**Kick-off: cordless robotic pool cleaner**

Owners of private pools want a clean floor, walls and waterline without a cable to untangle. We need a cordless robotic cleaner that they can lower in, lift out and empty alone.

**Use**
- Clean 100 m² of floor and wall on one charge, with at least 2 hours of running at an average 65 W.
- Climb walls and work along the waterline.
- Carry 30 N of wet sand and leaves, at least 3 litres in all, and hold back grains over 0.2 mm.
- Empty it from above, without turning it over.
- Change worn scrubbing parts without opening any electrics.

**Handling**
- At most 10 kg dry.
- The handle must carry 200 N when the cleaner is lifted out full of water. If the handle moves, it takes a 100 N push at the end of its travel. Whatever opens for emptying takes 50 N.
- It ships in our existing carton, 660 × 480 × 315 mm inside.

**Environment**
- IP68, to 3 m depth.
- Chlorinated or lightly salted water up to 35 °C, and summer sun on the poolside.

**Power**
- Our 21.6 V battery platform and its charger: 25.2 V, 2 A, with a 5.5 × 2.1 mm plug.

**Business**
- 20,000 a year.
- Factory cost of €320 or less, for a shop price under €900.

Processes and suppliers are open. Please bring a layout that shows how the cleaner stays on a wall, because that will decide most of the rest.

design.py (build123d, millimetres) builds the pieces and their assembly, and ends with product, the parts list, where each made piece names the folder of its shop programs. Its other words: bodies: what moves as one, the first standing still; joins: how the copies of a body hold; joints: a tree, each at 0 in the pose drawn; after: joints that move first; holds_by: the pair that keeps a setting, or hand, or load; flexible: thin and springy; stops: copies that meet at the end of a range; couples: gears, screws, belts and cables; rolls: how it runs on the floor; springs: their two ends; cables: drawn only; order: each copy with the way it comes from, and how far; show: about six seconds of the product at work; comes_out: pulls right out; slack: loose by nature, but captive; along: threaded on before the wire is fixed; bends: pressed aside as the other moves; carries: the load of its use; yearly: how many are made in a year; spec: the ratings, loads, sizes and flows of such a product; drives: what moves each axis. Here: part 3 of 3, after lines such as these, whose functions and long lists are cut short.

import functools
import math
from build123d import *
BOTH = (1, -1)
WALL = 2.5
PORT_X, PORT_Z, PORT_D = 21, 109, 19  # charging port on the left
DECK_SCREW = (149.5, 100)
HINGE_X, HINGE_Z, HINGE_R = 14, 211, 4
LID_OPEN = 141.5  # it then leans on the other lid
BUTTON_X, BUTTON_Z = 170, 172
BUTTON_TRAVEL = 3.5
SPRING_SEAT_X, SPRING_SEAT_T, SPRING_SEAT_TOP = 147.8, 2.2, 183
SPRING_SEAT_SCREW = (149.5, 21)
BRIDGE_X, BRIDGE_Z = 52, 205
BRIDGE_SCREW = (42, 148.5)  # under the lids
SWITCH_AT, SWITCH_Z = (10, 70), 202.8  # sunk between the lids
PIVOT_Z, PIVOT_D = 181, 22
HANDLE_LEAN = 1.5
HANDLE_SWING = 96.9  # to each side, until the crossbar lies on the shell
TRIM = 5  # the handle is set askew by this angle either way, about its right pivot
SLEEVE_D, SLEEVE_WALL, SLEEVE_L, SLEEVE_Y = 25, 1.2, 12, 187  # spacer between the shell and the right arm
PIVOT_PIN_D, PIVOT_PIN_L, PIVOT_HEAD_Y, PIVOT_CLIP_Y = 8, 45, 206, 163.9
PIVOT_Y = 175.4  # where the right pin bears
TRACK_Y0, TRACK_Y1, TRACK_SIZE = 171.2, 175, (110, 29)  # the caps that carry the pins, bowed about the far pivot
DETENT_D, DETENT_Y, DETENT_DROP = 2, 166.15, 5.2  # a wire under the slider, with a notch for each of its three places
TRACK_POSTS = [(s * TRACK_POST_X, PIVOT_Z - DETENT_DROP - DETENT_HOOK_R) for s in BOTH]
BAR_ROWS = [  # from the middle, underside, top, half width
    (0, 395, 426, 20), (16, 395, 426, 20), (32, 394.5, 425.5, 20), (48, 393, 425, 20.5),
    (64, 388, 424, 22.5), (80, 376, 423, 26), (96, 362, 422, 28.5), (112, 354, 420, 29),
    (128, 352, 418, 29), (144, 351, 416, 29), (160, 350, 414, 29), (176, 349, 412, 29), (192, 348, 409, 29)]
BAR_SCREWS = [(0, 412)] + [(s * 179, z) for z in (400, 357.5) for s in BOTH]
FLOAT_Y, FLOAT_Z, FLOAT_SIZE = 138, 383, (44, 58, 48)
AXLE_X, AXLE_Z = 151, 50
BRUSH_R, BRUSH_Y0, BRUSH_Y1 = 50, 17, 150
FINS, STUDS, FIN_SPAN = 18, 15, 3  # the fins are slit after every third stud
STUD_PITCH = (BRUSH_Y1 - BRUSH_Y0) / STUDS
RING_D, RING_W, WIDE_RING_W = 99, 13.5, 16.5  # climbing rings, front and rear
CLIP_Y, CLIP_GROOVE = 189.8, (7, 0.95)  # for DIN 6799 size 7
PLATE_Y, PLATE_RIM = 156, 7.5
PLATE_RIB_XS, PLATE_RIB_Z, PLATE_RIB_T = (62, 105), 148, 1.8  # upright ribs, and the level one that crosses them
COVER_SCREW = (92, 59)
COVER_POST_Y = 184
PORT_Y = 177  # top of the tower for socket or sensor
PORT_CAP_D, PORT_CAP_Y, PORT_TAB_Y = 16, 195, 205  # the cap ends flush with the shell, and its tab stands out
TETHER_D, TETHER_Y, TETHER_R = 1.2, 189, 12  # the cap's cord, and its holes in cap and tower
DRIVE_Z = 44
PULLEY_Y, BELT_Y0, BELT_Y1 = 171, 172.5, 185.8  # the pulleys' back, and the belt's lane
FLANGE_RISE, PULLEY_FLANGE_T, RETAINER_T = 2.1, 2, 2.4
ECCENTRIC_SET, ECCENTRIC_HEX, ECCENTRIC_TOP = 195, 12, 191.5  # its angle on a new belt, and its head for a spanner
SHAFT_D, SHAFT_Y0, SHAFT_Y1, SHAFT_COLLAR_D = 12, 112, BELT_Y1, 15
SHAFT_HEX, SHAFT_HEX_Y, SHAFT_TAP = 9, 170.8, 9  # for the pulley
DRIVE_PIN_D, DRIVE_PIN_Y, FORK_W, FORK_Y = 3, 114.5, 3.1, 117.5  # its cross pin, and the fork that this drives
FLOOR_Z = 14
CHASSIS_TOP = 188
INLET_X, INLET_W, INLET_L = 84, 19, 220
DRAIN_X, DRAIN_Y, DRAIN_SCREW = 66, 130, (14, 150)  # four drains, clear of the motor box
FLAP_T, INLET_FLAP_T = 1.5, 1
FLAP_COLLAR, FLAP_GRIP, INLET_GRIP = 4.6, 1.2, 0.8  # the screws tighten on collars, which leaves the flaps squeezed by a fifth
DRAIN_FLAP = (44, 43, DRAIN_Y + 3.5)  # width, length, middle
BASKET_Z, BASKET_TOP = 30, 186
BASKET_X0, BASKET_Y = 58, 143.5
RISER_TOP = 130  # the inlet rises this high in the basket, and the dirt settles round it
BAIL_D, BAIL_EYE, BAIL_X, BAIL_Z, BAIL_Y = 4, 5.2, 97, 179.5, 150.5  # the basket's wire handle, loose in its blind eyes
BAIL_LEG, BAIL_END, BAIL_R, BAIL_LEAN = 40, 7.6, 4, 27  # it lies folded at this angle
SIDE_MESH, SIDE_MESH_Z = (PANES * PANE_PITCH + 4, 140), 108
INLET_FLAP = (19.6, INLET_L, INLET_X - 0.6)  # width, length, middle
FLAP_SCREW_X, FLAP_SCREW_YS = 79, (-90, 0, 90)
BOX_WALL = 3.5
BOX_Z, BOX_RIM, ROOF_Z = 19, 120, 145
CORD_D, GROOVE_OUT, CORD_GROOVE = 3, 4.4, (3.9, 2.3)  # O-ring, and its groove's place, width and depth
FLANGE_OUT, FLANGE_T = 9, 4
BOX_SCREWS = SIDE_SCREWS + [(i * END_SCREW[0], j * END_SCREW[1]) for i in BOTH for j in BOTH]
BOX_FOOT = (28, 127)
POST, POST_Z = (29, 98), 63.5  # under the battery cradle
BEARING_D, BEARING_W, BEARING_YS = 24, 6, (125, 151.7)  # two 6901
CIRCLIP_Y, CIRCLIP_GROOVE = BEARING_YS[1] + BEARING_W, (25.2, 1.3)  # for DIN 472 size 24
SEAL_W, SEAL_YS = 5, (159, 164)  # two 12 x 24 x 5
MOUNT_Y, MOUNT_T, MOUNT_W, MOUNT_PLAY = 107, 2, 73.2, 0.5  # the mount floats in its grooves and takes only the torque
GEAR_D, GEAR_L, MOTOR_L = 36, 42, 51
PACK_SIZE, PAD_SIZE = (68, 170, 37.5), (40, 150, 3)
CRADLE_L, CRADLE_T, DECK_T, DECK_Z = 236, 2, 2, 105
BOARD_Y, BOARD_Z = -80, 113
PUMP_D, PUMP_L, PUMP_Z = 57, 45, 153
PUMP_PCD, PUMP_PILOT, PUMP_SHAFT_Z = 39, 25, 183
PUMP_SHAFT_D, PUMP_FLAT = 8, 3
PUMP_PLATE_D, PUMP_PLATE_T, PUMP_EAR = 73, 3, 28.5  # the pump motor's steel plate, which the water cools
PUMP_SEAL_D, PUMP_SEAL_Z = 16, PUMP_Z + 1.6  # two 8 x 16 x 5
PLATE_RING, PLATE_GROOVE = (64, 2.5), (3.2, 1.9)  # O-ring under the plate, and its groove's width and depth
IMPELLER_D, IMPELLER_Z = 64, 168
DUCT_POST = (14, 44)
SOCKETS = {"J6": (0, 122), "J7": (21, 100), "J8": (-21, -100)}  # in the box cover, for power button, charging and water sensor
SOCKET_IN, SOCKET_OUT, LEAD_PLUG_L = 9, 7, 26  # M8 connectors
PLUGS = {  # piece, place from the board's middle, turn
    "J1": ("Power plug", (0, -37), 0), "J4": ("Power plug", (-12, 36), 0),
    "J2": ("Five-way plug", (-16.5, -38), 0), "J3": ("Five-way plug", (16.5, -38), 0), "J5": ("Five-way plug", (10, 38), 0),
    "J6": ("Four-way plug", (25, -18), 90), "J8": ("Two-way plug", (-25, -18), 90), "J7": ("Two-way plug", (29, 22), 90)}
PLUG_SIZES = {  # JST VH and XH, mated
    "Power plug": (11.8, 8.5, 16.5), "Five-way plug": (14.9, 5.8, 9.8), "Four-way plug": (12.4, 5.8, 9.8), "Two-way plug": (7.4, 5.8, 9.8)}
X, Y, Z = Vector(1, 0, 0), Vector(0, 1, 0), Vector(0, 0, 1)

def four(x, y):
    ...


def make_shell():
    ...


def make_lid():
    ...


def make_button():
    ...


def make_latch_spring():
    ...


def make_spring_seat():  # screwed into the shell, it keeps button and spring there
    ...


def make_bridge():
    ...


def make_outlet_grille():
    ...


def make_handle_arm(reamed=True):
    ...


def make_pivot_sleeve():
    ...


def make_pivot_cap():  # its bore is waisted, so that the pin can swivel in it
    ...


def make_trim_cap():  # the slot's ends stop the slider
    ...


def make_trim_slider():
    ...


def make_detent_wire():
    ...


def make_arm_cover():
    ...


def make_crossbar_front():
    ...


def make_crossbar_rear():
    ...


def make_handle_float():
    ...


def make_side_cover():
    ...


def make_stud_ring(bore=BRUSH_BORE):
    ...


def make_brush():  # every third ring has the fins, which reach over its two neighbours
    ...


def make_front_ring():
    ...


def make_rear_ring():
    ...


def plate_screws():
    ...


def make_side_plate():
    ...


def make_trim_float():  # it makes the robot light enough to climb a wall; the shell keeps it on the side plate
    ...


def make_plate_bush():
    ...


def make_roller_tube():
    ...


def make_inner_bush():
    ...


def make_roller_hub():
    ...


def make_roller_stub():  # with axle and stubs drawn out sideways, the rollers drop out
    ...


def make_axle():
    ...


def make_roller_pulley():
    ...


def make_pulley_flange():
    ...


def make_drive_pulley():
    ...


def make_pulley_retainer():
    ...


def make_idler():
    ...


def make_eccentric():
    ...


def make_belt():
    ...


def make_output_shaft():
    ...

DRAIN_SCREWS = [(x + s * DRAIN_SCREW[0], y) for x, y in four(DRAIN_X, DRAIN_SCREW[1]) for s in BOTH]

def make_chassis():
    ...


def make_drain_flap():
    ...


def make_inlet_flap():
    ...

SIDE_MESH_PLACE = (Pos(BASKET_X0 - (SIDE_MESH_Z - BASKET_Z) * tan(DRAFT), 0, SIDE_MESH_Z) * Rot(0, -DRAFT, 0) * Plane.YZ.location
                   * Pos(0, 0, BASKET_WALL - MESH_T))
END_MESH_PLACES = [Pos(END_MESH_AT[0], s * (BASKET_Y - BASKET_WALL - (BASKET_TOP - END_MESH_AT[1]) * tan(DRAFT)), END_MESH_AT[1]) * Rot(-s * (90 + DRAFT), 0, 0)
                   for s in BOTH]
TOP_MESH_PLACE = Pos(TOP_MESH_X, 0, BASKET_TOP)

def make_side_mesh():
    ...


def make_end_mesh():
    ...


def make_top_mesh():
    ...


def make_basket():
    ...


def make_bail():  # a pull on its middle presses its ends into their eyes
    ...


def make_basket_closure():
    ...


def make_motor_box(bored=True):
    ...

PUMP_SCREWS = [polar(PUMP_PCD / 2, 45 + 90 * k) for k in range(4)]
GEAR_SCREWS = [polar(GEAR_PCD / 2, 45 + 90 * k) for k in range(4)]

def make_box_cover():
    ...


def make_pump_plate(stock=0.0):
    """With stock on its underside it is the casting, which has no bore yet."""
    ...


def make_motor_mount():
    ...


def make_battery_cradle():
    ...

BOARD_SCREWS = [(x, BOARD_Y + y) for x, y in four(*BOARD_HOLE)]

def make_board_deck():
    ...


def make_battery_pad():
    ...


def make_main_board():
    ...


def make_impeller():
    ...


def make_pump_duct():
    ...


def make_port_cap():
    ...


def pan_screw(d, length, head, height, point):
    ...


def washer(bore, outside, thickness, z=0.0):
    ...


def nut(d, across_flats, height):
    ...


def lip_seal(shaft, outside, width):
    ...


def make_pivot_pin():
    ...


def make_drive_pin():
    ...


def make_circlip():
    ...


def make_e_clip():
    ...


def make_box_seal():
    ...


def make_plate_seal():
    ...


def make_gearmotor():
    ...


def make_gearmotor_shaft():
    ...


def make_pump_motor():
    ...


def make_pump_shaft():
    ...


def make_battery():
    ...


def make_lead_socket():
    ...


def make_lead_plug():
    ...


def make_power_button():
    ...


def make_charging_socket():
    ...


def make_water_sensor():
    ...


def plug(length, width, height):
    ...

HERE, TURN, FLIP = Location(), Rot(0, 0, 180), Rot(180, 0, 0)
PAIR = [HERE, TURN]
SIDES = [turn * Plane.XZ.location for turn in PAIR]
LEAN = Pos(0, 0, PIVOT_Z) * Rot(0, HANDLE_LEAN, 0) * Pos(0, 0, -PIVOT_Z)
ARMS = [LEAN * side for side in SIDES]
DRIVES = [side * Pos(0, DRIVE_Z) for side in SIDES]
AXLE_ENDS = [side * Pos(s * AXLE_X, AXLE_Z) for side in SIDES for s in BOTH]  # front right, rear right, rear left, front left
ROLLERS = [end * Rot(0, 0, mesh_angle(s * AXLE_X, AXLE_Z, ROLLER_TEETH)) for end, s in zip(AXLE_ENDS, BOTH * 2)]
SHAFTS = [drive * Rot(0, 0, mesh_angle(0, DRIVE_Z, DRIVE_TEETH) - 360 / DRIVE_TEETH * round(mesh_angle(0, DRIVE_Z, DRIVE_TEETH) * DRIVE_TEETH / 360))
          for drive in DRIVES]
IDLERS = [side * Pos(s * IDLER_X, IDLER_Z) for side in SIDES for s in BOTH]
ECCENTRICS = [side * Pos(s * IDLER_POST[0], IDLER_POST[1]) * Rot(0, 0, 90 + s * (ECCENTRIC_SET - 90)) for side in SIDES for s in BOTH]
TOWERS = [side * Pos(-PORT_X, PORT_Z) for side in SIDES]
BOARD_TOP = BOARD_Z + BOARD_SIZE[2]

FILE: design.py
ROOF_TOP = ROOF_Z + BOX_WALL
PLUG_END = ROOF_TOP + SOCKET_OUT + LEAD_PLUG_L
LEAD_Z = PLUG_END + 10  # the outer leads run under the bridge


def finned(station):
    return station % FIN_SPAN == FIN_SPAN // 2


def brush_places(fins):
    return [roller * Pos(0, 0, BRUSH_Y1 - (k + 0.5) * STUD_PITCH) for roller in ROLLERS for k in range(STUDS) if finned(k) == fins]


def plugs(kind):
    return [Pos(x, BOARD_Y + y, BOARD_TOP) * Rot(0, 0, turn) for name, (x, y), turn in PLUGS.values() if name == kind]


if __name__ == "__main__":
    st35, st29 = pan_screw(3.5, 13, 6.6, 2.9, True), pan_screw(2.9, 9.5, 5.5, 2.4, True)
    m3, m4 = pan_screw(3, 6, 5.6, 2.4, False), pan_screw(4, 10, 8, 3.1, False)
    e_clip, m3_washer, m12_nut, m8_socket, m8_plug = make_e_clip(), washer(3.2, 7, 0.5), nut(12, 15, 4), make_lead_socket(), make_lead_plug()

    def at(places, part):
        return [place * part for place in places]

    assembly = Compound(children=[
        HERE * make_chassis(),  # Chassis-1
        *at([turn * Pos(s * DRAIN_X, DRAIN_FLAP[2], FLOOR_Z - FLAP_T) for turn in PAIR for s in BOTH], make_drain_flap()),  # Drain flap
        *at([Pos(*p, FLOOR_Z - FLAP_GRIP) * FLIP for p in DRAIN_SCREWS], m3_washer),  # Drain washer
        *at([Pos(*p, FLOOR_Z - FLAP_GRIP - 0.5) * FLIP for p in DRAIN_SCREWS], st29),  # Drain screw
        HERE * make_motor_box(),  # Motor box-1
        *at([Pos(*p, FLOOR_Z + WALL) * FLIP for p in four(*BOX_FOOT)], st35),  # Foot screw
        *at([drive * Pos(0, 0, y) for drive in DRIVES for y in BEARING_YS], washer(16.4, BEARING_D, BEARING_W)),  # Bearing outer ring
        *at([drive * Pos(0, 0, y) for drive in DRIVES for y in BEARING_YS], washer(SHAFT_D, 15.8, BEARING_W)),  # Bearing inner ring
        *at([drive * Pos(0, 0, CIRCLIP_Y) for drive in DRIVES], make_circlip()),  # Circlip
        *at([drive * Pos(0, 0, y) for drive in DRIVES for y in SEAL_YS], lip_seal(SHAFT_D, BEARING_D, SEAL_W)),  # Shaft seal
        *at(DRIVES, make_gearmotor()),  # Gearmotor
        *at(SHAFTS, make_gearmotor_shaft()),  # Gearmotor shaft
        *at([drive * Pos(0, 0, MOUNT_Y) for drive in DRIVES], make_motor_mount()),  # Motor mount
        *at([drive * Pos(*p, MOUNT_Y + MOUNT_T) for drive in DRIVES for p in GEAR_SCREWS], m3),  # Gearmotor screw
        *at([shaft * Pos(0, -SHAFT_D / 2, DRIVE_PIN_Y) * Rot(-90, 0, 0) for shaft in SHAFTS], make_drive_pin()),  # Drive pin
        *at(SHAFTS, make_output_shaft()),  # Output shaft
        HERE * make_battery_cradle(),  # Battery cradle-1
        Pos(0, 0, POST_Z + CRADLE_T) * make_battery(),  # Battery-1
        Pos(0, 0, POST_Z + CRADLE_T + PACK_SIZE[2]) * make_battery_pad(),  # Battery pad-1
        HERE * make_board_deck(),  # Board deck-1
        *at([Pos(*p, POST_Z + CRADLE_T + DECK_T) for p in four(*POST)], st35),  # Board deck screw
        Pos(0, BOARD_Y, BOARD_Z) * make_main_board(),  # Main board-1
        *at([Pos(*p, BOARD_TOP) for p in BOARD_SCREWS], pan_screw(2.9, 8, 5.5, 2.4, True)),  # Board screw
        *at(plugs("Power plug"), plug(*PLUG_SIZES["Power plug"])),  # Power plug
        *at(plugs("Five-way plug"), plug(*PLUG_SIZES["Five-way plug"])),  # Five-way plug
        *at(plugs("Four-way plug"), plug(*PLUG_SIZES["Four-way plug"])),  # Four-way plug
        *at(plugs("Two-way plug"), plug(*PLUG_SIZES["Two-way plug"])),  # Two-way plug
        Pos(0, 0, BOX_RIM - CORD_GROOVE[1] + CORD_D / 2) * make_box_seal(),  # Box seal-1
        HERE * make_box_cover(),  # Box cover-1
        *at([Pos(*p, BOX_RIM + FLANGE_T) for p in BOX_SCREWS], st35),  # Box screw
        Pos(0, 0, PUMP_Z - PLATE_GROOVE[1] / 2) * make_plate_seal(),  # Plate seal-1
        HERE * make_pump_plate(),  # Pump plate-1
        *at([Pos(*p, PUMP_Z + PUMP_PLATE_T) for p in four(PUMP_EAR, PUMP_EAR)], st35),  # Pump plate screw
        *at([Pos(0, 0, PUMP_SEAL_Z + k * SEAL_W) for k in range(2)], lip_seal(PUMP_SHAFT_D, PUMP_SEAL_D, SEAL_W)),  # Pump seal
        HERE * make_pump_motor(),  # Pump motor-1
        HERE * make_pump_shaft(),  # Pump shaft-1
        *at([Pos(*p, PUMP_Z + PUMP_PLATE_T) for p in PUMP_SCREWS], washer(4.1, 7.2, 1)),  # Bonded washer
        *at([Pos(*p, PUMP_Z + PUMP_PLATE_T + 1) for p in PUMP_SCREWS], m4),  # Pump screw
        *at([Pos(*p, ROOF_TOP) for p in SOCKETS.values()], m8_socket),  # Lead socket
        *at([Pos(*p, ROOF_Z) * FLIP for p in SOCKETS.values()], m12_nut),  # Socket nut
        *at([Pos(*p, ROOF_TOP + SOCKET_OUT) for p in SOCKETS.values()], m8_plug),  # Lead plug
        HERE * make_impeller(),  # Impeller-1
        Pos(0, 0, PUMP_SHAFT_Z + 3) * m4,  # Impeller screw-1
        HERE * make_pump_duct(),  # Pump duct-1
        *at([Pos(*p, IMPELLER_Z + 3) for p in four(*DUCT_POST)], st35),  # Duct screw
        *at(SIDES, make_side_plate()),  # Side plate
        *at([side * Pos(*p, PLATE_Y + WALL) for side in SIDES for p in plate_screws()], st35),  # Plate screw
        *at(AXLE_ENDS, make_plate_bush()),  # Plate bush
        *at([side * Pos(s * sum(PLATE_RIB_XS) / 2, PLATE_RIB_Z - PLATE_RIB_T / 2, PLATE_Y + WALL) for side in SIDES for s in BOTH], make_trim_float()),  # Trim float
        SIDES[0] * make_pivot_cap(),  # Pivot cap-1
        SIDES[1] * Pos(0, 0, DETENT_Y) * make_detent_wire(),  # Detent wire-1
        SIDES[1] * make_trim_slider(),  # Trim slider-1
        SIDES[1] * make_trim_cap(),  # Trim cap-1
        *at([side * Pos(*p, TRACK_Y0) for side in SIDES for p in TRACK_POSTS], st35),  # Cap screw
        TOWERS[0] * Pos(0, 0, PORT_Y) * make_water_sensor(),  # Water sensor-1
        TOWERS[1] * Pos(0, 0, PORT_Y) * make_charging_socket(),  # Charging socket-1
        *at([tower * Pos(0, 0, PORT_Y - WALL) * FLIP for tower in TOWERS], m12_nut),  # Tower nut
        TOWERS[1] * make_port_cap(),  # Port cap-1
        *at([Pos(s * AXLE_X, 0, AXLE_Z) * SIDES[0] for s in BOTH], make_axle()),  # Axle
        *at([end * Pos(0, 0, CLIP_Y - 1.7) for end in AXLE_ENDS], washer(8.4, 16, 1.6)),  # Axle washer
        *at([end * Pos(0, 0, CLIP_Y) * Rot(0, 0, -90) for end in AXLE_ENDS], e_clip),  # Axle clip
        *at(ROLLERS, make_roller_tube()),  # Roller tube
        *at(ROLLERS, make_roller_hub()),  # Roller hub
        *at(ROLLERS, make_roller_stub()),  # Roller stub
        *at(ROLLERS, make_inner_bush()),  # Inner bush
        *at(brush_places(True), make_brush()),  # Brush
        *at(brush_places(False), make_stud_ring()),  # Stud ring
        *at([ROLLERS[k] * Pos(0, 0, BRUSH_Y0 - RING_W) for k in (0, 3)], make_front_ring()),  # Front ring
        *at([ROLLERS[k] * Pos(0, 0, BRUSH_Y0 - WIDE_RING_W) for k in (1, 2)], make_rear_ring()),  # Rear ring
        *at(ROLLERS, make_roller_pulley()),  # Roller pulley
        *at(ROLLERS, make_pulley_flange()),  # Pulley flange
        *at(SHAFTS, make_drive_pulley()),  # Drive pulley
        *at(SHAFTS, make_pulley_retainer()),  # Pulley retainer
        *at([shaft * Pos(0, 0, BELT_Y1 + RETAINER_T) for shaft in SHAFTS], m4),  # Pulley screw
        *at(IDLERS, make_idler()),  # Idler
        *at(ECCENTRICS, make_eccentric()),  # Eccentric
        *at([place * Pos(0, 0, ECCENTRIC_TOP) for place in ECCENTRICS], st35),  # Eccentric screw
        *at(SIDES, make_belt()),  # Belt
        *at(SIDES, make_side_cover()),  # Side cover

        *at([side * Pos(s * COVER_SCREW[0], COVER_SCREW[1], COVER_POST_Y + WALL) for side in SIDES for s in BOTH], st35),  # Cover screw
        HERE * make_bridge(),  # Bridge-1
        *at([Pos(*p, BRIDGE_Z) for p in four(*BRIDGE_SCREW)], st35),  # Bridge screw
        HERE * make_outlet_grille(),  # Outlet grille-1
        Pos(*SWITCH_AT, SWITCH_Z) * make_power_button(),  # Power button-1
        Pos(*SWITCH_AT, SWITCH_Z - WALL) * FLIP * nut(16, 19, 3),  # Power button nut-1
        HERE * make_shell(),  # Shell-1
        *at([Pos(*p, CHASSIS_TOP + WALL) for p in four(*DECK_SCREW)], st35),  # Shell screw
        *at(PAIR, make_button()),  # Button
        *at([turn * Pos(SPRING_SEAT_X, 0, BUTTON_Z) * Rot(0, 90, 0) for turn in PAIR], make_latch_spring()),  # Latch spring
        *at(PAIR, make_spring_seat()),  # Spring seat
        *at([Pos(*p, SPRING_SEAT_TOP - SPRING_SEAT_T) * FLIP for p in four(*SPRING_SEAT_SCREW)], st29),  # Seat screw
        *at(PAIR, make_lid()),  # Lid
        *at(PAIR, make_basket()),  # Basket
        *at([turn * Pos(BAIL_X, 0, BAIL_Z) * Rot(0, BAIL_LEAN, 0) for turn in PAIR], make_bail()),  # Bail
        *at([turn * SIDE_MESH_PLACE for turn in PAIR], make_side_mesh()),  # Side mesh
        *at([turn * place for turn in PAIR for place in END_MESH_PLACES], make_end_mesh()),  # End mesh
        *at([turn * TOP_MESH_PLACE for turn in PAIR], make_basket_closure()),  # Basket closure
        *at([turn * TOP_MESH_PLACE for turn in PAIR], make_top_mesh()),  # Top mesh
        *at([turn * Pos(INLET_FLAP[2], 0, RISER_TOP) for turn in PAIR], make_inlet_flap()),  # Inlet flap
        *at([turn * Pos(FLAP_SCREW_X, y, RISER_TOP + INLET_GRIP) for turn in PAIR for y in FLAP_SCREW_YS], m3_washer),  # Flap washer
        *at([turn * Pos(FLAP_SCREW_X, y, RISER_TOP + INLET_GRIP + 0.5) for turn in PAIR for y in FLAP_SCREW_YS], st29),  # Flap screw
        *at(ARMS, make_handle_arm()),  # Handle arm
        *at(ARMS, make_arm_cover()),  # Arm cover
        ARMS[0] * Pos(0, PIVOT_Z, SLEEVE_Y) * make_pivot_sleeve(),  # Pivot sleeve-1
        *at([arm * Pos(0, PIVOT_Z, PIVOT_HEAD_Y) for arm in ARMS], make_pivot_pin()),  # Pivot pin
        *at([side * Pos(0, PIVOT_Z, PIVOT_CLIP_Y) * Rot(0, 0, -90) for side in SIDES], e_clip),  # Pivot clip
        LEAN * make_crossbar_front(),  # Crossbar front-1
        LEAN * TURN * make_crossbar_rear(),  # Crossbar rear-1
        *at([LEAN * Pos(0, s * FLOAT_Y, FLOAT_Z) for s in BOTH], make_handle_float()),  # Handle float
        *at([LEAN * TURN * Pos(3, y, z) * Rot(0, 90, 0) for y, z in BAR_SCREWS], st35),  # Crossbar screw
    ])


# ---------------------------------------------------------------- product

BLUE, GREY, LIGHT, BLACK, WHITE = "#245a92 plastic", "#74777a plastic", "#b4b6b8 plastic", "#18181a plastic", "#ecebe4 plastic"
UP, DOWN, LEFT, RIGHT, AHEAD = [0, 0, 1], [0, 0, -1], [0, 1, 0], [0, -1, 0], [1, 0, 0]
SIDE_WAYS = {1: RIGHT, 2: LEFT}
ENDS = {1: ("front", 1), 2: ("rear", -1)}
ROLLER_NAMES = {1: ("front right roller", "Front ring-1"), 2: ("rear right roller", "Rear ring-1"), 3: ("rear left roller", "Rear ring-2"),
                4: ("front left roller", "Front ring-2")}
SIDE_NAMES = {1: "right", 2: "left"}


def n(name, *numbers):
    return [f"{name}-{k}" for k in numbers]


def every(name, count, group=1):
    """The first 'count' copies, or those of a later group of that many."""
    return n(name, *range((group - 1) * count + 1, group * count + 1))


def each(k, *names):
    return [f"{name}-{k}" for name in names]


def put(copies, way, travel, **more):
    return {"put": copies, "from": way, "travel": travel, **more}


def made(material, finish, *names):
    return {name: {"folder": name.lower().replace(" ", "_"), "material": material, "finish": finish} for name in names}


def stainless(standard, *names):
    return {name: {"bought": standard, "material": "stainless steel 316", "finish": "stainless steel"} for name in names}


def unit(name, material, finish, grams, threads=()):
    return {"bought": name, "material": material, "finish": finish, "grams": grams, **({"threads": list(threads)} if threads else {})}


def thread(male, d, pitch, start, end):
    return {"male": male, "d": d, "pitch": pitch, "from": list(start), "to": list(end)}


def lead(d, finish, *points):
    return {"d": d, "finish": finish, "through": [["frame", list(point), list(way)] for point, way in points]}


def plug_top(reference):
    name, (x, y), _ = PLUGS[reference]
    return (x, BOARD_Y + y, BOARD_TOP + PLUG_SIZES[name][2])


def over_the_end(reference, aside=0):
    """From a plug, over the board's end and down behind the deck."""
    x, y, z = Vector(plug_top(reference)) + X * aside
    return [((x, y, z), UP), ((x, y - 9, z + 9), RIGHT), ((x, y - 18, z), DOWN), ((x, y - 18, 102), DOWN)]


def drive_lead(reference, side):
    """Down through the cradle and along the motors to the encoder cap."""
    s, cap = math.copysign(1, plug_top(reference)[0]), side * (MOUNT_Y - GEAR_L - MOTOR_L - 4)
    return lead(3, "black rubber", *over_the_end(reference), ((s * 16.5, -118, 84), (0, 0.8, -0.6)), ((s * 17.5, -102, 66), (0, 0.45, -0.9)),
                ((s * 22, -82, 54), LEFT),
                ((s * 26, -55, 50), LEFT), ((s * 26, cap - 11, DRIVE_Z), LEFT), ((s * 15, cap, DRIVE_Z), (-s, 0, 0)))


def beside_pump(s, z):
    return [((s * (PUMP_D / 2 + 3.5), y, z), LEFT) for y in (-12, 12)]


def pump_lead(reference):
    """Round the motor to its far side: long enough to lay the box cover aside."""
    (x, y, top), z = plug_top(reference), ROOF_Z - 6.7
    s = math.copysign(1, x)
    return lead(3, "black rubber", ((x, y, top), UP), ((x + s * 7, y + 6, z), (s * 0.7, 0.7, 0)), *beside_pump(s, z), ((s * 30, 36, z), LEFT),
                ((s * 18, 48, z), (-s, 0, 0)),
                *[((s * 6, v, z), RIGHT) for v in (36, math.sqrt((PUMP_D / 2) ** 2 - 6 ** 2))])


def socket_lead(reference, z):
    """From the board, past the pump motor, to a socket in the box cover."""
    (x, y, top), (u, v) = plug_top(reference), SOCKETS[reference]
    return lead(3, "black rubber", ((x, y, top), UP), ((x, y + 10, top + 10), LEFT), *beside_pump(math.copysign(1, x), z),
                ((u, v - 11, ROOF_TOP - SOCKET_IN - 11), LEFT),
                ((u, v, ROOF_TOP - SOCKET_IN), UP))


def looped_lead(reference):
    """From the board to a socket right over it, in a loop that lets the box cover lift."""
    (x, y, top), (u, v), foot = plug_top(reference), SOCKETS[reference], ROOF_TOP - SOCKET_IN
    return lead(3, "black rubber", ((x, y, top), UP), *[((x, y + run, top + 10), LEFT) for run in (10, 24)], ((x + 13, y + 37, top + 8), AHEAD),
                ((x + 26, y + 24, top + 6), RIGHT), ((x + 26, v + 11, foot - 11), RIGHT), ((u + 11, v, foot - 11), (-1, 0, 0)), ((u, v, foot), UP))


def outer_lead(reference, *points):
    return lead(3, "black rubber", ((*SOCKETS[reference], PLUG_END), UP), *points)


def to_tower(s):
    """Down between the box and the side plate, into the tower."""
    x = s * PORT_X
    return [((x, s * 141, LEAD_Z), (0, s, 0)), ((x, s * 153, LEAD_Z - 12), DOWN), ((x, s * 153, PORT_Z + 10), DOWN),
            ((x, s * (PORT_Y - 14), PORT_Z), (0, s, 0))]


def brush_rings(k):
    """The rings of one roller, from its outer end."""
    with_fins, without = iter(every("Brush", STUDS // FIN_SPAN, k)), iter(every("Stud ring", STUDS - STUDS // FIN_SPAN, k))
    return [next(with_fins if finned(station) else without) for station in range(STUDS)]


def roller_steps(k):
    out = SIDE_WAYS[(k + 1) // 2]
    inward = [-v for v in out]
    return {"group": ROLLER_NAMES[k][0], "steps": [{"put": n("Roller tube", k)}, put(n("Roller hub", k), out, 25), put(n("Inner bush", k), inward, 15),
                                                   *[put([ring], inward, 165) for ring in brush_rings(k)], put([ROLLER_NAMES[k][1]], inward, 20)]}


def drive_steps(k):
    out, across = SIDE_WAYS[k], list(Plane(SHAFTS[k - 1]).y_dir)
    inner, outer = (each(j, "Bearing outer ring", "Bearing inner ring") for j in (2 * k - 1, 2 * k))
    return [{"group": f"{SIDE_NAMES[k]} motor", "steps": [{"put": each(k, "Gearmotor", "Gearmotor shaft")}, put(n("Drive pin", k), across, 15),
                                                          put(n("Motor mount", k), out, 20), put(every("Gearmotor screw", 4, k), out, 10)]},
            {"group": f"{SIDE_NAMES[k]} shaft", "steps": [{"put": n("Output shaft", k)}, put(inner, [-v for v in out], 25), put(outer, out, 40)]},
            put([f"@{SIDE_NAMES[k]} motor"], UP, 105), put([f"@{SIDE_NAMES[k]} shaft"], out, 62), put(n("Circlip", k), out, 32),
            *[put(n("Shaft seal", j), out, 30) for j in (2 * k - 1, 2 * k)]]


def plate_steps(k, fitting, *handle_bearing):
    out = SIDE_WAYS[k]
    inward = [-v for v in out]
    return {"group": f"{SIDE_NAMES[k]} plate", "steps": [{"put": n("Side plate", k)}, put(every("Plate bush", 2, k), inward, 20), put([fitting], out, 20),
                                                         put(n("Tower nut", k), inward, 25), *[put([copy], out, 15) for copy in handle_bearing],
                                                         put(every("Cap screw", 2, k), out, 18)]}


def belt_steps(k):
    out = SIDE_WAYS[k]
    idlers = [step for j in (2 * k - 1, 2 * k) for step in (
        {"group": f"tensioner {j}", "steps": [{"put": n("Eccentric", j)}, put(n("Idler", j), [-v for v in out], 20)]}, put([f"@tensioner {j}"], out, 25))]
    return [put(every("Roller pulley", 2, k), out, 30), *idlers, put(n("Drive pulley", k), out, 20), put(n("Belt", k), out, 25),
            put(every("Eccentric screw", 2, k), out, 18), put(every("Pulley flange", 2, k), out, 15), put(n("Pulley retainer", k), out, 6),
            put(n("Pulley screw", k), out, 12), put(every("Axle washer", 2, k), out, 10),
            put(every("Axle clip", 2, k), UP, 12), put(n("Side cover", k), out, 30), put(every("Cover screw", 2, k), out, 30)]


def basket_steps(k):
    end, s = ENDS[k]
    return [{"group": f"{end} closure", "steps": [{"put": n("Top mesh", k)}, put(n("Basket closure", k), UP, 15)]},
            {"group": f"{end} basket", "steps": [{"put": n("Basket", k)}, put(n("Side mesh", k), [s, 0, 0], 5), put(n("End mesh", 2 * k - 1), [0, -s, 0], 5),
                                                 put(n("End mesh", 2 * k), [0, s, 0], 5),
                                                 put(n("Inlet flap", k), UP, 60), put(every("Flap washer", 3, k), UP, 60),
                                                 put(every("Flap screw", 3, k), UP, 70), put([f"@{end} closure"], UP, 15), put(n("Bail", k), UP, 20)]},
            put([f"@{end} basket"], UP, 205)]


def arm_steps(k, *sleeve):
    out = SIDE_WAYS[k]
    return [{"group": f"{SIDE_NAMES[k]} arm", "steps": [{"put": n("Handle arm", k)}, put(n("Pivot pin", k), out, 65), put(n("Arm cover", k), out, 20),
                                                        *[put([copy], [-v for v in out], 45) for copy in sleeve]]},
            put([f"@{SIDE_NAMES[k]} arm"], out, 60), put(n("Pivot clip", k), UP, 50)]


def latch_steps(k):
    s = ENDS[k][1]
    return [{"put": n(name, k), "path": [[-s * back, 0, 0], [0, 0, -120]]} for name, back in (("Button", 7.5), ("Latch spring", 30), ("Spring seat", 8))]


GEARMOTOR = "planetary gear motor 36 mm, 24 V DC 15 W, 100:1, 50 rpm, 2 N m, cross-drilled shaft, with Hall encoder"
PUMP_MOTOR = "brushless DC motor 57 mm, 24 V 50 W, 3000 rpm, 0.16 N m, with Hall sensors"
ACROSS = [round(math.cos(math.radians(HANDLE_LEAN)), 5), 0, -round(math.sin(math.radians(HANDLE_LEAN)), 5)]  # square to the leaning handle

product = {
    "name": "Cordless robotic pool cleaner",
    "yearly": 20000,
    "pieces": {
        **made("ASA", BLUE, "Shell", "Bridge", "Outlet grille"),
        **made("ASA", GREY, "Lid", "Button", "Side cover", "Handle arm", "Arm cover", "Crossbar front", "Crossbar rear"),
        **made("ABS", "#303236 plastic", "Chassis", "Pump duct", "Battery cradle", "Board deck", "Spring seat"),
        **made("ABS", BLACK, "Roller tube"),
        **made("PC-ABS", BLACK, "Motor box", "Box cover"),
        **made("PP-GF30", GREY, "Side plate"),
        **made("PP-GF30", "#c9bfae plastic", "Impeller"),
        **made("PBT-GF30", LIGHT, "Roller hub", "Roller stub", "Eccentric"),
        **made("acetal (POM)", WHITE, "Plate bush", "Inner bush", "Roller pulley", "Pulley flange", "Drive pulley", "Pulley retainer", "Idler"),
        **made("acetal (POM)", BLACK, "Pivot cap", "Trim cap", "Trim slider"),
        **made("PP", WHITE, "Basket", "Basket closure"),
        **made("fabric", "#dcdcd8 fabric", "Side mesh", "End mesh", "Top mesh"),  # polyester, 180 um openings
        **made("TPE", "black rubber", "Brush", "Stud ring"),
        **made("rubber EPDM", "black rubber", "Port cap"),
        **made("silicone", "#3a3a3c rubber", "Inlet flap", "Drain flap"),
        **made("foam", "#4c4d4f foam", "Front ring", "Rear ring", "Battery pad", "Trim float"),  # closed-cell EVA
        **made("foam", "white foam", "Handle float"),  # closed-cell PE
        **made("stainless steel 316", "stainless steel", "Axle", "Pivot sleeve", "Latch spring", "Pump plate"),
        **{name: {**piece, "flexible": True} for name, piece in made("stainless steel 316", "stainless steel", "Bail", "Detent wire").items()},  # spring-hard wire
        **made("galvanised steel DX51D", "zinc steel", "Motor mount"),
        **made("FR4", "green", "Main board"),
        "Output shaft": {**made("stainless steel 316", "stainless steel", "Output shaft")["Output shaft"],
                         "threads": [thread(False, 4, 0.7, (0, 0, SHAFT_Y1), (0, 0, SHAFT_Y1 - SHAFT_TAP))]},
        **stainless("TAPPING 3.5x13", "Foot screw", "Board deck screw", "Box screw", "Duct screw", "Plate screw", "Cover screw", "Shell screw", "Bridge screw",
                    "Crossbar screw", "Pump plate screw", "Cap screw", "Eccentric screw"),
        **stainless("TAPPING 2.9x9.5", "Drain screw", "Flap screw", "Seat screw"),
        **stainless("TAPPING 2.9x8", "Board screw"),
        # The machine screws have a locking patch on their thread.
        **stainless("ISO7045 M4x10", "Pump screw", "Impeller screw", "Pulley screw"),
        **stainless("ISO7045 M3x6", "Gearmotor screw"),
        **stainless("ISO2338 3x12", "Drive pin"),
        **stainless("ISO7089 M3", "Drain washer", "Flap washer"),
        **stainless("ISO7089 M8", "Axle washer"),
        **stainless("DIN6799 7", "Axle clip", "Pivot clip"),
        "Pivot pin": unit(f"clevis pin {PIVOT_PIN_D} x {PIVOT_PIN_L} with head and groove for DIN 6799, A4", "stainless steel 316", "stainless steel", 21),
        "Circlip": {**unit("circlip for bores DIN 472 24 x 1.2", "spring steel", "blackened steel", 1.4), "flexible": True},
        "Bonded washer": unit("bonded sealing washer M4, 4.1 x 7.2 x 1, A4 with self-centring EPDM lip", "stainless steel 316", "stainless steel", 0.2),
        "Plate seal": {"bought": "ORING {}x{}".format(*PLATE_RING), "material": "rubber EPDM"},
        "Bearing outer ring": {"bought": "BEARING 6901"},
        "Bearing inner ring": {"bought": "BEARING 6901"},
        "Lead socket": unit("panel socket M8, 4-pole, IP68, M12 x 1.5 with O-ring, with lead, 30 V 4 A", "stainless steel 316", "stainless steel", 10,
                            [thread(True, 12, 1.5, (0, 0, 0), (0, 0, -SOCKET_IN)), thread(False, 8, 1, (0, 0, SOCKET_OUT), (0, 0, SOCKET_OUT - 6.5))]),
        "Lead plug": unit("cable plug M8, 4-pole, IP68, 30 V 4 A", "stainless steel 316", "stainless steel", 9, [thread(True, 8, 1, (0, 0, 0), (0, 0, -5.5))]),
        **{name: unit("lock nut M12 x 1.5, polyamide", "PA6", BLACK, 0.5, [thread(False, 12, 1.5, (0, 0, 0), (0, 0, 4))])
           for name in ("Socket nut", "Tower nut")},
        "Shaft seal": unit("rotary lip seal 12 x 24 x 5, NBR, stainless spring", "rubber NBR", "black rubber", 3),
        "Pump seal": unit("rotary lip seal 8 x 16 x 5, NBR, stainless spring", "rubber NBR", "black rubber", 1.5),
        "Box seal": unit("O-ring 228 x 3, EPDM", "rubber EPDM", "black rubber", 6),
        "Belt": unit("timing belt HTD 790-5M, 12 wide, polyurethane with aramid cord", "TPU", "#c98a2e rubber", 34),
        "Gearmotor": unit(GEARMOTOR, "steel", "zinc steel", 410, [thread(False, 3, 0.5, (*p, MOUNT_Y), (*p, MOUNT_Y - 7)) for p in GEAR_SCREWS]),
        "Gearmotor shaft": unit(GEARMOTOR, "steel", "steel", 10),
        "Pump motor": unit(PUMP_MOTOR, "steel", "blackened steel", 430, [thread(False, 4, 0.7, (*p, PUMP_Z), (*p, PUMP_Z - 8)) for p in PUMP_SCREWS]),
        "Pump shaft": unit(PUMP_MOTOR, "stainless steel 316", "stainless steel", 22, [thread(False, 4, 0.7, (0, 0, PUMP_SHAFT_Z), (0, 0, PUMP_SHAFT_Z - 9))]),
        "Battery": unit("lithium-ion battery pack 6S3P 18650, 21.6 V 7.5 Ah, with protection board and thermistor", "PVC", "#2a6fc0 plastic", 870),
        "Power button": unit("latching push switch 16 mm, IP68, with LED ring and lead, 24 V 2 A", "stainless steel 316", "stainless steel", 14,
                             [thread(True, 16, 1, (0, 0, 0), (0, 0, -12))]),
        "Power button nut": unit("panel nut M16 x 1", "stainless steel 316", "stainless steel", 2.5, [thread(False, 16, 1, (0, 0, 0), (0, 0, 3))]),
        "Charging socket": unit("DC socket 5.5 x 2.1, M12, IP68, with lead, 30 V 5 A", "PA6", BLACK, 8, [thread(True, 12, 1.5, (0, 0, 0), (0, 0, -14))]),
        "Water sensor": unit("water sensor, two stainless electrodes, M12, IP68, with lead", "PA6", BLACK, 7, [thread(True, 12, 1.5, (0, 0, 0), (0, 0, -14))]),
        "Power plug": unit("JST VH header and keyed plug, 3-way, 10 A", "PA6", WHITE, 2),
        "Five-way plug": unit("JST XH header and keyed plug, 5-way, 3 A", "PA6", WHITE, 1),
        "Four-way plug": unit("JST XH header and keyed plug, 4-way, 3 A", "PA6", WHITE, 0.8),
        "Two-way plug": unit("JST XH header and keyed plug, 2-way, 3 A", "PA6", WHITE, 0.5),
    },
    "bodies": {
        "frame": ["Chassis-1"],
        **{f"{side} drive": each(k, "Gearmotor shaft", "Drive pin", "Output shaft", "Drive pulley", "Pulley retainer", "Pulley screw")
           + every("Bearing inner ring", 2, k) for k, side in SIDE_NAMES.items()},
        **{name: each(k, "Roller tube", "Roller hub", "Roller stub", "Inner bush", "Roller pulley", "Pulley flange") + brush_rings(k) + [ring]
           for k, (name, ring) in ROLLER_NAMES.items()},
        **{f"idler {k}": n("Idler", k) for k in ROLLER_NAMES},
        "impeller": each(1, "Pump shaft", "Impeller", "Impeller screw"),
        "trim slider": ["Trim slider-1"],
        "handle": [copy for k in SIDE_NAMES for copy in each(k, "Handle arm", "Arm cover", "Pivot pin", "Pivot clip", "Handle float")]
        + each(1, "Pivot sleeve", "Crossbar front", "Crossbar rear") + every("Crossbar screw", len(BAR_SCREWS)),
        **{f"{end} lid": n("Lid", k) for k, (end, s) in ENDS.items()},
        **{f"{end} bail": n("Bail", k) for k, (end, s) in ENDS.items()},
        **{f"{end} button": n("Button", k) for k, (end, s) in ENDS.items()},
        **{f"{end} basket": each(k, "Basket", "Side mesh", "Basket closure", "Top mesh", "Inlet flap") + every("End mesh", 2, k) + every("Flap washer", 3, k)
           + every("Flap screw", 3, k)
           for k, (end, s) in ENDS.items()},
    },
    "joins": [
        *[[*each(k, a, b), "press"] for k in ROLLER_NAMES
          for a, b in (("Roller hub", "Roller tube"), ("Inner bush", "Roller tube"), ("Roller pulley", "Roller stub"), ("Pulley flange", "Roller pulley"))],
        *[[copy, f"Roller tube-{k}", "press"] for k, (name, ring) in ROLLER_NAMES.items() for copy in brush_rings(k) + [ring]],
        *[[f"Plate bush-{k}", f"Side plate-{(k + 1) // 2}", "press"] for k in ROLLER_NAMES],
        *[[copy, "Motor box-1", "press"] for copy in every("Shaft seal", 4) + every("Bearing outer ring", 4)],
        *[[f"Bearing inner ring-{k}", f"Output shaft-{(k + 1) // 2}", "press"] for k in range(1, 5)],
        *[[copy, "Pump plate-1", "press"] for copy in every("Pump seal", 2)],
        *[[*each(k, a, b), "press"] for k in SIDE_NAMES for a, b in (("Drive pin", "Gearmotor shaft"), ("Pivot pin", "Handle arm"))],
        *[[f"Lid-{k}", "Bridge-1", "snap"] for k in ENDS],
        *[[copy, "Main board-1", "solder"] for kind in PLUG_SIZES for copy in every(kind, len(plugs(kind)))],
        *[[*each(k, a, b), how] for k in ENDS for a, b, how in (("Arm cover", "Handle arm", "snap"), ("Basket closure", "Basket", "snap"),
                                                                ("Basket", "Side mesh", "overmould"), ("Basket closure", "Top mesh", "overmould"))],
        *[[f"Basket-{(k + 1) // 2}", f"End mesh-{k}", "overmould"] for k in range(1, 5)],
        ["Outlet grille-1", "Bridge-1", "snap"],
        ["Port cap-1", "Charging socket-1", "press"],
        ["Battery pad-1", "Board deck-1", "glue"],
    ],
    "joints": [
        *[{"name": f"{side} drive", "type": "hinge", "on": "frame", "moves": f"{side} drive", "at": [0, SIDE_WAYS[k][1] * BEARING_YS[1], DRIVE_Z], "axis": LEFT}
          for k, side in SIDE_NAMES.items()],
        *[{"name": name, "type": "hinge", "on": "frame", "moves": name, "at": list((AXLE_ENDS[k - 1] * Pos(0, 0, PLATE_Y)).position), "axis": LEFT}
          for k, (name, ring) in ROLLER_NAMES.items()],
        *[{"name": f"idler {k}", "type": "hinge", "on": "frame", "moves": f"idler {k}", "at": list((IDLERS[k - 1] * Pos(0, 0, BELT_Y0)).position), "axis": LEFT}
          for k in ROLLER_NAMES],
        {"name": "impeller", "type": "hinge", "on": "frame", "moves": "impeller", "at": [0, 0, PUMP_Z], "axis": UP},  # anticlockwise from above, it pumps upward
        # Set askew, the floating handle tilts the robot, which then works its way along the waterline.
        {"name": "trim", "type": "hinge", "on": "frame", "moves": "trim slider", "at": [0, -PIVOT_Y, PIVOT_Z], "axis": UP, "range": [-TRIM, TRIM],
         "holds_by": each(1, "Detent wire", "Trim slider")},
        {"name": "handle", "type": "hinge", "on": "trim slider", "moves": "handle", "at": [0, 0, PIVOT_Z], "axis": LEFT,
         "range": [-HANDLE_SWING - HANDLE_LEAN, HANDLE_SWING - HANDLE_LEAN], "holds_by": "posed"},
        *[{"name": f"{end} button", "type": "slide", "on": "frame", "moves": f"{end} button", "at": [s * BUTTON_X, 0, BUTTON_Z], "axis": [-s, 0, 0],
           "range": [0, BUTTON_TRAVEL]} for end, s in ENDS.values()],
        *[{"name": f"{end} lid", "type": "hinge", "on": "frame", "moves": f"{end} lid", "at": [s * HINGE_X, 0, HINGE_Z], "axis": [0, -s, 0],
           "range": [0, LID_OPEN], "holds_by": each(k, "Lid", "Button"),
           "after": {f"{end} button": BUTTON_TRAVEL, "handle": -s * HANDLE_SWING - HANDLE_LEAN}} for k, (end, s) in ENDS.items()],
        *[{"name": f"{end} basket", "type": "slide", "on": "frame", "moves": f"{end} basket", "at": [s * INLET_X, 0, BASKET_Z], "axis": UP, "range": [0, 200],
           "comes_out": True, "holds_by": "hand",
           "after": {f"{end} button": BUTTON_TRAVEL, "handle": -s * HANDLE_SWING - HANDLE_LEAN, f"{end} lid": LID_OPEN}} for end, s in ENDS.values()],
        *[{"name": f"{end} bail", "type": "hinge", "on": f"{end} basket", "moves": f"{end} bail", "at": [s * BAIL_X, 0, BAIL_Z], "axis": [0, s, 0], "slack": True}
          for end, s in ENDS.values()],
    ],
    "stops": [
        *[{"joint": "handle", "at": s * HANDLE_SWING - HANDLE_LEAN, "between": [f"Crossbar {end}-1", "Shell-1"]} for end, s in ENDS.values()],
        *[{"joint": "trim", "at": s * TRIM, "between": each(1, "Trim slider", "Trim cap")} for s in BOTH],
        *[stop for k, (end, s) in ENDS.items() for stop in (
            {"joint": f"{end} lid", "at": 0, "between": [f"Lid-{k}", "Shell-1"]},
            {"joint": f"{end} lid", "at": LID_OPEN, "between": [f"Lid-{k}", f"Lid-{3 - k}"]},
            {"joint": f"{end} button", "at": 0, "between": [f"Button-{k}", "Shell-1"]},
            {"joint": f"{end} button", "at": BUTTON_TRAVEL, "between": each(k, "Button", "Spring seat")},
            {"joint": f"{end} basket", "at": 0, "between": [f"Basket-{k}", "Chassis-1"]})],
    ],
    "couples": [
        *[{"follows": name, "drive": f"{SIDE_NAMES[(k + 1) // 2]} drive", "between": [f"Roller pulley-{k}", f"Drive pulley-{(k + 1) // 2}"],
           "belt": f"Belt-{(k + 1) // 2}"} for k, (name, ring) in ROLLER_NAMES.items()],
        *[{"follows": f"idler {k}", "drive": f"{SIDE_NAMES[(k + 1) // 2]} drive", "between": [f"Idler-{k}", f"Drive pulley-{(k + 1) // 2}"],
           "belt": f"Belt-{(k + 1) // 2}", "crossed": True} for k in ROLLER_NAMES],
    ],
    "bends": [each(1, "Detent wire", "Trim slider")],
    "springs": [{"copy": f"Latch spring-{k}", "from": ["frame", [s * SPRING_SEAT_X, 0, BUTTON_Z]],
                 "to": [f"{end} button", [s * (BUTTON_X - WALL), 0, BUTTON_Z]]} for k, (end, s) in ENDS.items()],
    # All four rollers are driven, each side by its own motor, and it steers by their difference
    "rolls": {"along": AHEAD, "wheels": [[name, *every("Brush", STUDS // FIN_SPAN, k)] for k, (name, ring) in ROLLER_NAMES.items()],
              "driven_by": "front right roller"},
    "carries": [{"on": every("Basket", 2), "newtons": 30}],  # wet sand and leaves
    "drives": [  # speeds at the pack's 21.6 V; peaks as the drivers' current limits allow
        *[{"joint": f"{side} drive", "by": each(k, "Gearmotor", "Gearmotor shaft"), "rated": 2, "peak": 3, "speed": 270} for k, side in SIDE_NAMES.items()],
        {"joint": "impeller", "by": ["Pump motor-1", "Pump shaft-1"], "rated": 0.16, "peak": 0.25, "speed": 16200},
    ],
    # Rails: VBAT, 21.6 V (25.2 V full) from the pack (red, black; white is its thermistor) through J1 and a 10 A fuse;
    # VM, the same behind Q1, 3 A running and 8 A peak; 5 V, 60 mA, from U1, which VM or the charger feeds; 3.3 V, 20 mA, from U2.
    # The power button (J6) opens Q1 and so stops all three motors; the controller also cuts them on overcurrent, low charge, charging, or out of the water.
    # Left and right gearmotor, 0.9 A at the rated torque, limited to 1.4 A: bridges U5 and U6, with their Hall encoders on five-core leads to J2 and J3.
    # Pump motor, 2.3 A, limited to 4.5 A: three-phase bridge Q3 to Q8 on J4, Hall sensors on J5.
    # Charging socket, 25.2 V 2 A: J7, through Q12 and a blocking diode; the controller closes Q12 only while the pack's thermistor reads 0 to 45 C.
    # Water sensor: J8. Inertial sensor: U4 on the board.
    # J6, J7 and J8 lead to M8 sockets in the box cover, where the outer leads plug in; each is on its own lead's side of the pump.
    "cables": [
        *[lead(2.4, colour, *over_the_end("J1", x), ((x, -118, 84), LEFT), ((x, -PACK_SIZE[1] / 2, 84), LEFT))
          for x, colour in ((-4, "red rubber"), (0, "white rubber"), (4, "black rubber"))],
        drive_lead("J2", 1),
        drive_lead("J3", -1),
        pump_lead("J4"),
        pump_lead("J5"),
        socket_lead("J6", 134.5),
        socket_lead("J7", 129),
        looped_lead("J8"),
        outer_lead("J6", ((1, SOCKETS["J6"][1] - 11, LEAD_Z), RIGHT), ((4, 96, 180), (0.2, -0.6, -0.77)), ((8, 81, 171), RIGHT),
                   ((*SWITCH_AT, SWITCH_Z - 21), UP)),
        outer_lead("J7", ((PORT_X, SOCKETS["J7"][1] + 11, LEAD_Z), LEFT), *to_tower(1)),
        outer_lead("J8", ((-PORT_X, SOCKETS["J8"][1] - 11, LEAD_Z), RIGHT), *to_tower(-1)),
        # the port cap's cord, knotted in cap and tower
        lead(TETHER_D, "black rubber", ((PORT_X, TETHER_Y, PORT_Z - PORT_CAP_D / 2 + 2), DOWN), ((PORT_X, TETHER_Y + 1, PORT_Z - 22), DOWN),
             ((PORT_X, TETHER_Y - 3, PORT_Z - 26), RIGHT), ((PORT_X, PORT_Y + 5, PORT_Z - 18), UP), ((PORT_X, PORT_Y - WALL, PORT_Z - TETHER_R), RIGHT)),
    ],
    "order": [
        {"group": "board", "steps": [{"put": ["Main board-1"]}, put([copy for kind in PLUG_SIZES for copy in every(kind, len(plugs(kind)))], UP, 10)]},
        {"group": "pump plate", "steps": [{"put": ["Pump plate-1"]}, put(["Pump seal-2"], DOWN, 15), put(["Pump seal-1"], DOWN, 10)]},
        {"group": "box top", "steps": [{"put": ["Box cover-1"]}, put(["Plate seal-1"], UP, 20), put(["@pump plate"], UP, 20),
                                       put(every("Pump plate screw", 4), UP, 18), put(["Pump motor-1", "Pump shaft-1"], DOWN, 70),
                                       put(every("Bonded washer", 4), UP, 5), put(every("Pump screw", 4), UP, 12), put(every("Lead socket", 3), UP, 12),
                                       put(every("Socket nut", 3), DOWN, 30)]},
        {"group": "deck", "steps": [{"put": ["Board deck-1"]}, put(["Battery pad-1"], DOWN, 45)]},
        {"group": "sealed unit", "steps": [
            {"put": ["Motor box-1"]}, *drive_steps(1), *drive_steps(2), put(["Battery cradle-1"], UP, 60), put(["Battery-1"], UP, 60), put(["@deck"], UP, 60),
            put(every("Board deck screw", 4), UP, 70), put(["@board"], UP, 15), put(every("Board screw", 4), UP, 20), put(["Box seal-1"], UP, 15),
            put(["@box top"], UP, 30),
            put(every("Box screw", len(BOX_SCREWS)), UP, 15), put(["Impeller-1"], UP, 20), put(["Impeller screw-1"], UP, 12), put(["Pump duct-1"], UP, 25),
            put(every("Duct screw", 4), UP, 15)]},
        *[roller_steps(k) for k in ROLLER_NAMES],
        plate_steps(1, "Water sensor-1", "Pivot cap-1"), plate_steps(2, "Charging socket-1", "Detent wire-1", "Trim slider-1", "Trim cap-1"),
        {"group": "bridge", "steps": [{"put": ["Bridge-1"]}, put(["Power button-1"], UP, 25), put(["Power button nut-1"], DOWN, 22),
                                      put(["Outlet grille-1"], UP, 20)]},
        {"group": "shell", "steps": [{"put": ["Shell-1"]}, *latch_steps(1), *latch_steps(2), put(every("Seat screw", 4), DOWN, 15)]},
        {"put": ["Chassis-1"]}, put(every("Drain flap", 4), DOWN, 5), put(every("Drain washer", 8), DOWN, 5), put(every("Drain screw", 8), DOWN, 12),
        put(["@sealed unit"], UP, 180), put(every("Foot screw", 4), DOWN, 18),
        put(["@right plate"], RIGHT, 40), put(every("Plate screw", 4), RIGHT, 30), put(["@left plate"], LEFT, 45), put(every("Plate screw", 4, 2), LEFT, 30),
        *[put([f"@{name}"], DOWN, 105) for name, ring in ROLLER_NAMES.values()],
        *[put(every("Roller stub", 2, k), out, 35) for k, out in SIDE_WAYS.items()], put(every("Axle", 2), RIGHT, 400),
        *belt_steps(1), *belt_steps(2), *[put(every("Trim float", 2, k), out, 45) for k, out in SIDE_WAYS.items()],
        put(["@shell"], UP, 135), put(every("Shell screw", 4), UP, 25), put(["Port cap-1"], LEFT, 20),
        *arm_steps(1, "Pivot sleeve-1"), *arm_steps(2), put(every("Lead plug", 3), UP, 10), put(["@bridge"], UP, 40), put(every("Bridge screw", 4), UP, 20),
        *basket_steps(1), *basket_steps(2),
        *[put(n("Lid", k), UP, 40, aside={f"Button-{k}": [-s * BUTTON_TRAVEL, 0, 0]}) for k, (end, s) in ENDS.items()],
        put(["Crossbar front-1"], ACROSS, 40), put(every("Handle float", 2), [-v for v in ACROSS], 50), put(["Crossbar rear-1"], [-v for v in ACROSS], 40),
        put(every("Crossbar screw", len(BAR_SCREWS)), [-v for v in ACROSS], 45),
    ],
    "show": [
        {"move": {"right drive": 360, "left drive": 360, "impeller": 2160, "handle": -45, "trim": TRIM}, "seconds": 2, "steady": True},
        {"move": {"right drive": 0, "left drive": 0, "impeller": 4320, "handle": 45, "trim": 0}, "seconds": 2, "steady": True},
        {"move": {"handle": -HANDLE_SWING - HANDLE_LEAN, "front button": BUTTON_TRAVEL}, "seconds": 0.8},
        {"move": {"front lid": LID_OPEN}, "seconds": 0.8},
        {"move": {"front bail": 90 - BAIL_LEAN}, "seconds": 0.4},
        {"move": {"front basket": 150}, "seconds": 0.8},
    ],
    "spec": {"grams": 8800,
             "size": [402, 446, 426], "volts": 21.6, "watts": 65, "ip": 68, "run_hours": 2,
             "loads": [{"on": "Crossbar front-1", "newtons": 200, "way": UP, "at": [10, 0, BAR_ROWS[0][1]]},  # lifted from the pool, full of water
                       {"joint": "handle", "newtons": 100}, *[{"joint": f"{end} lid", "newtons": 50} for end, s in ENDS.values()]],  # a hand, against the stops
             "flows": [{"of": "water", "bar": 0.02, "in": start, "out": [17, 0, BRIDGE_Z - 2]}
                       for start in ([INLET_X, 0, FLOOR_Z + 2], [BASKET_X0 - 6, 0, SIDE_MESH_Z - 20])]},
}
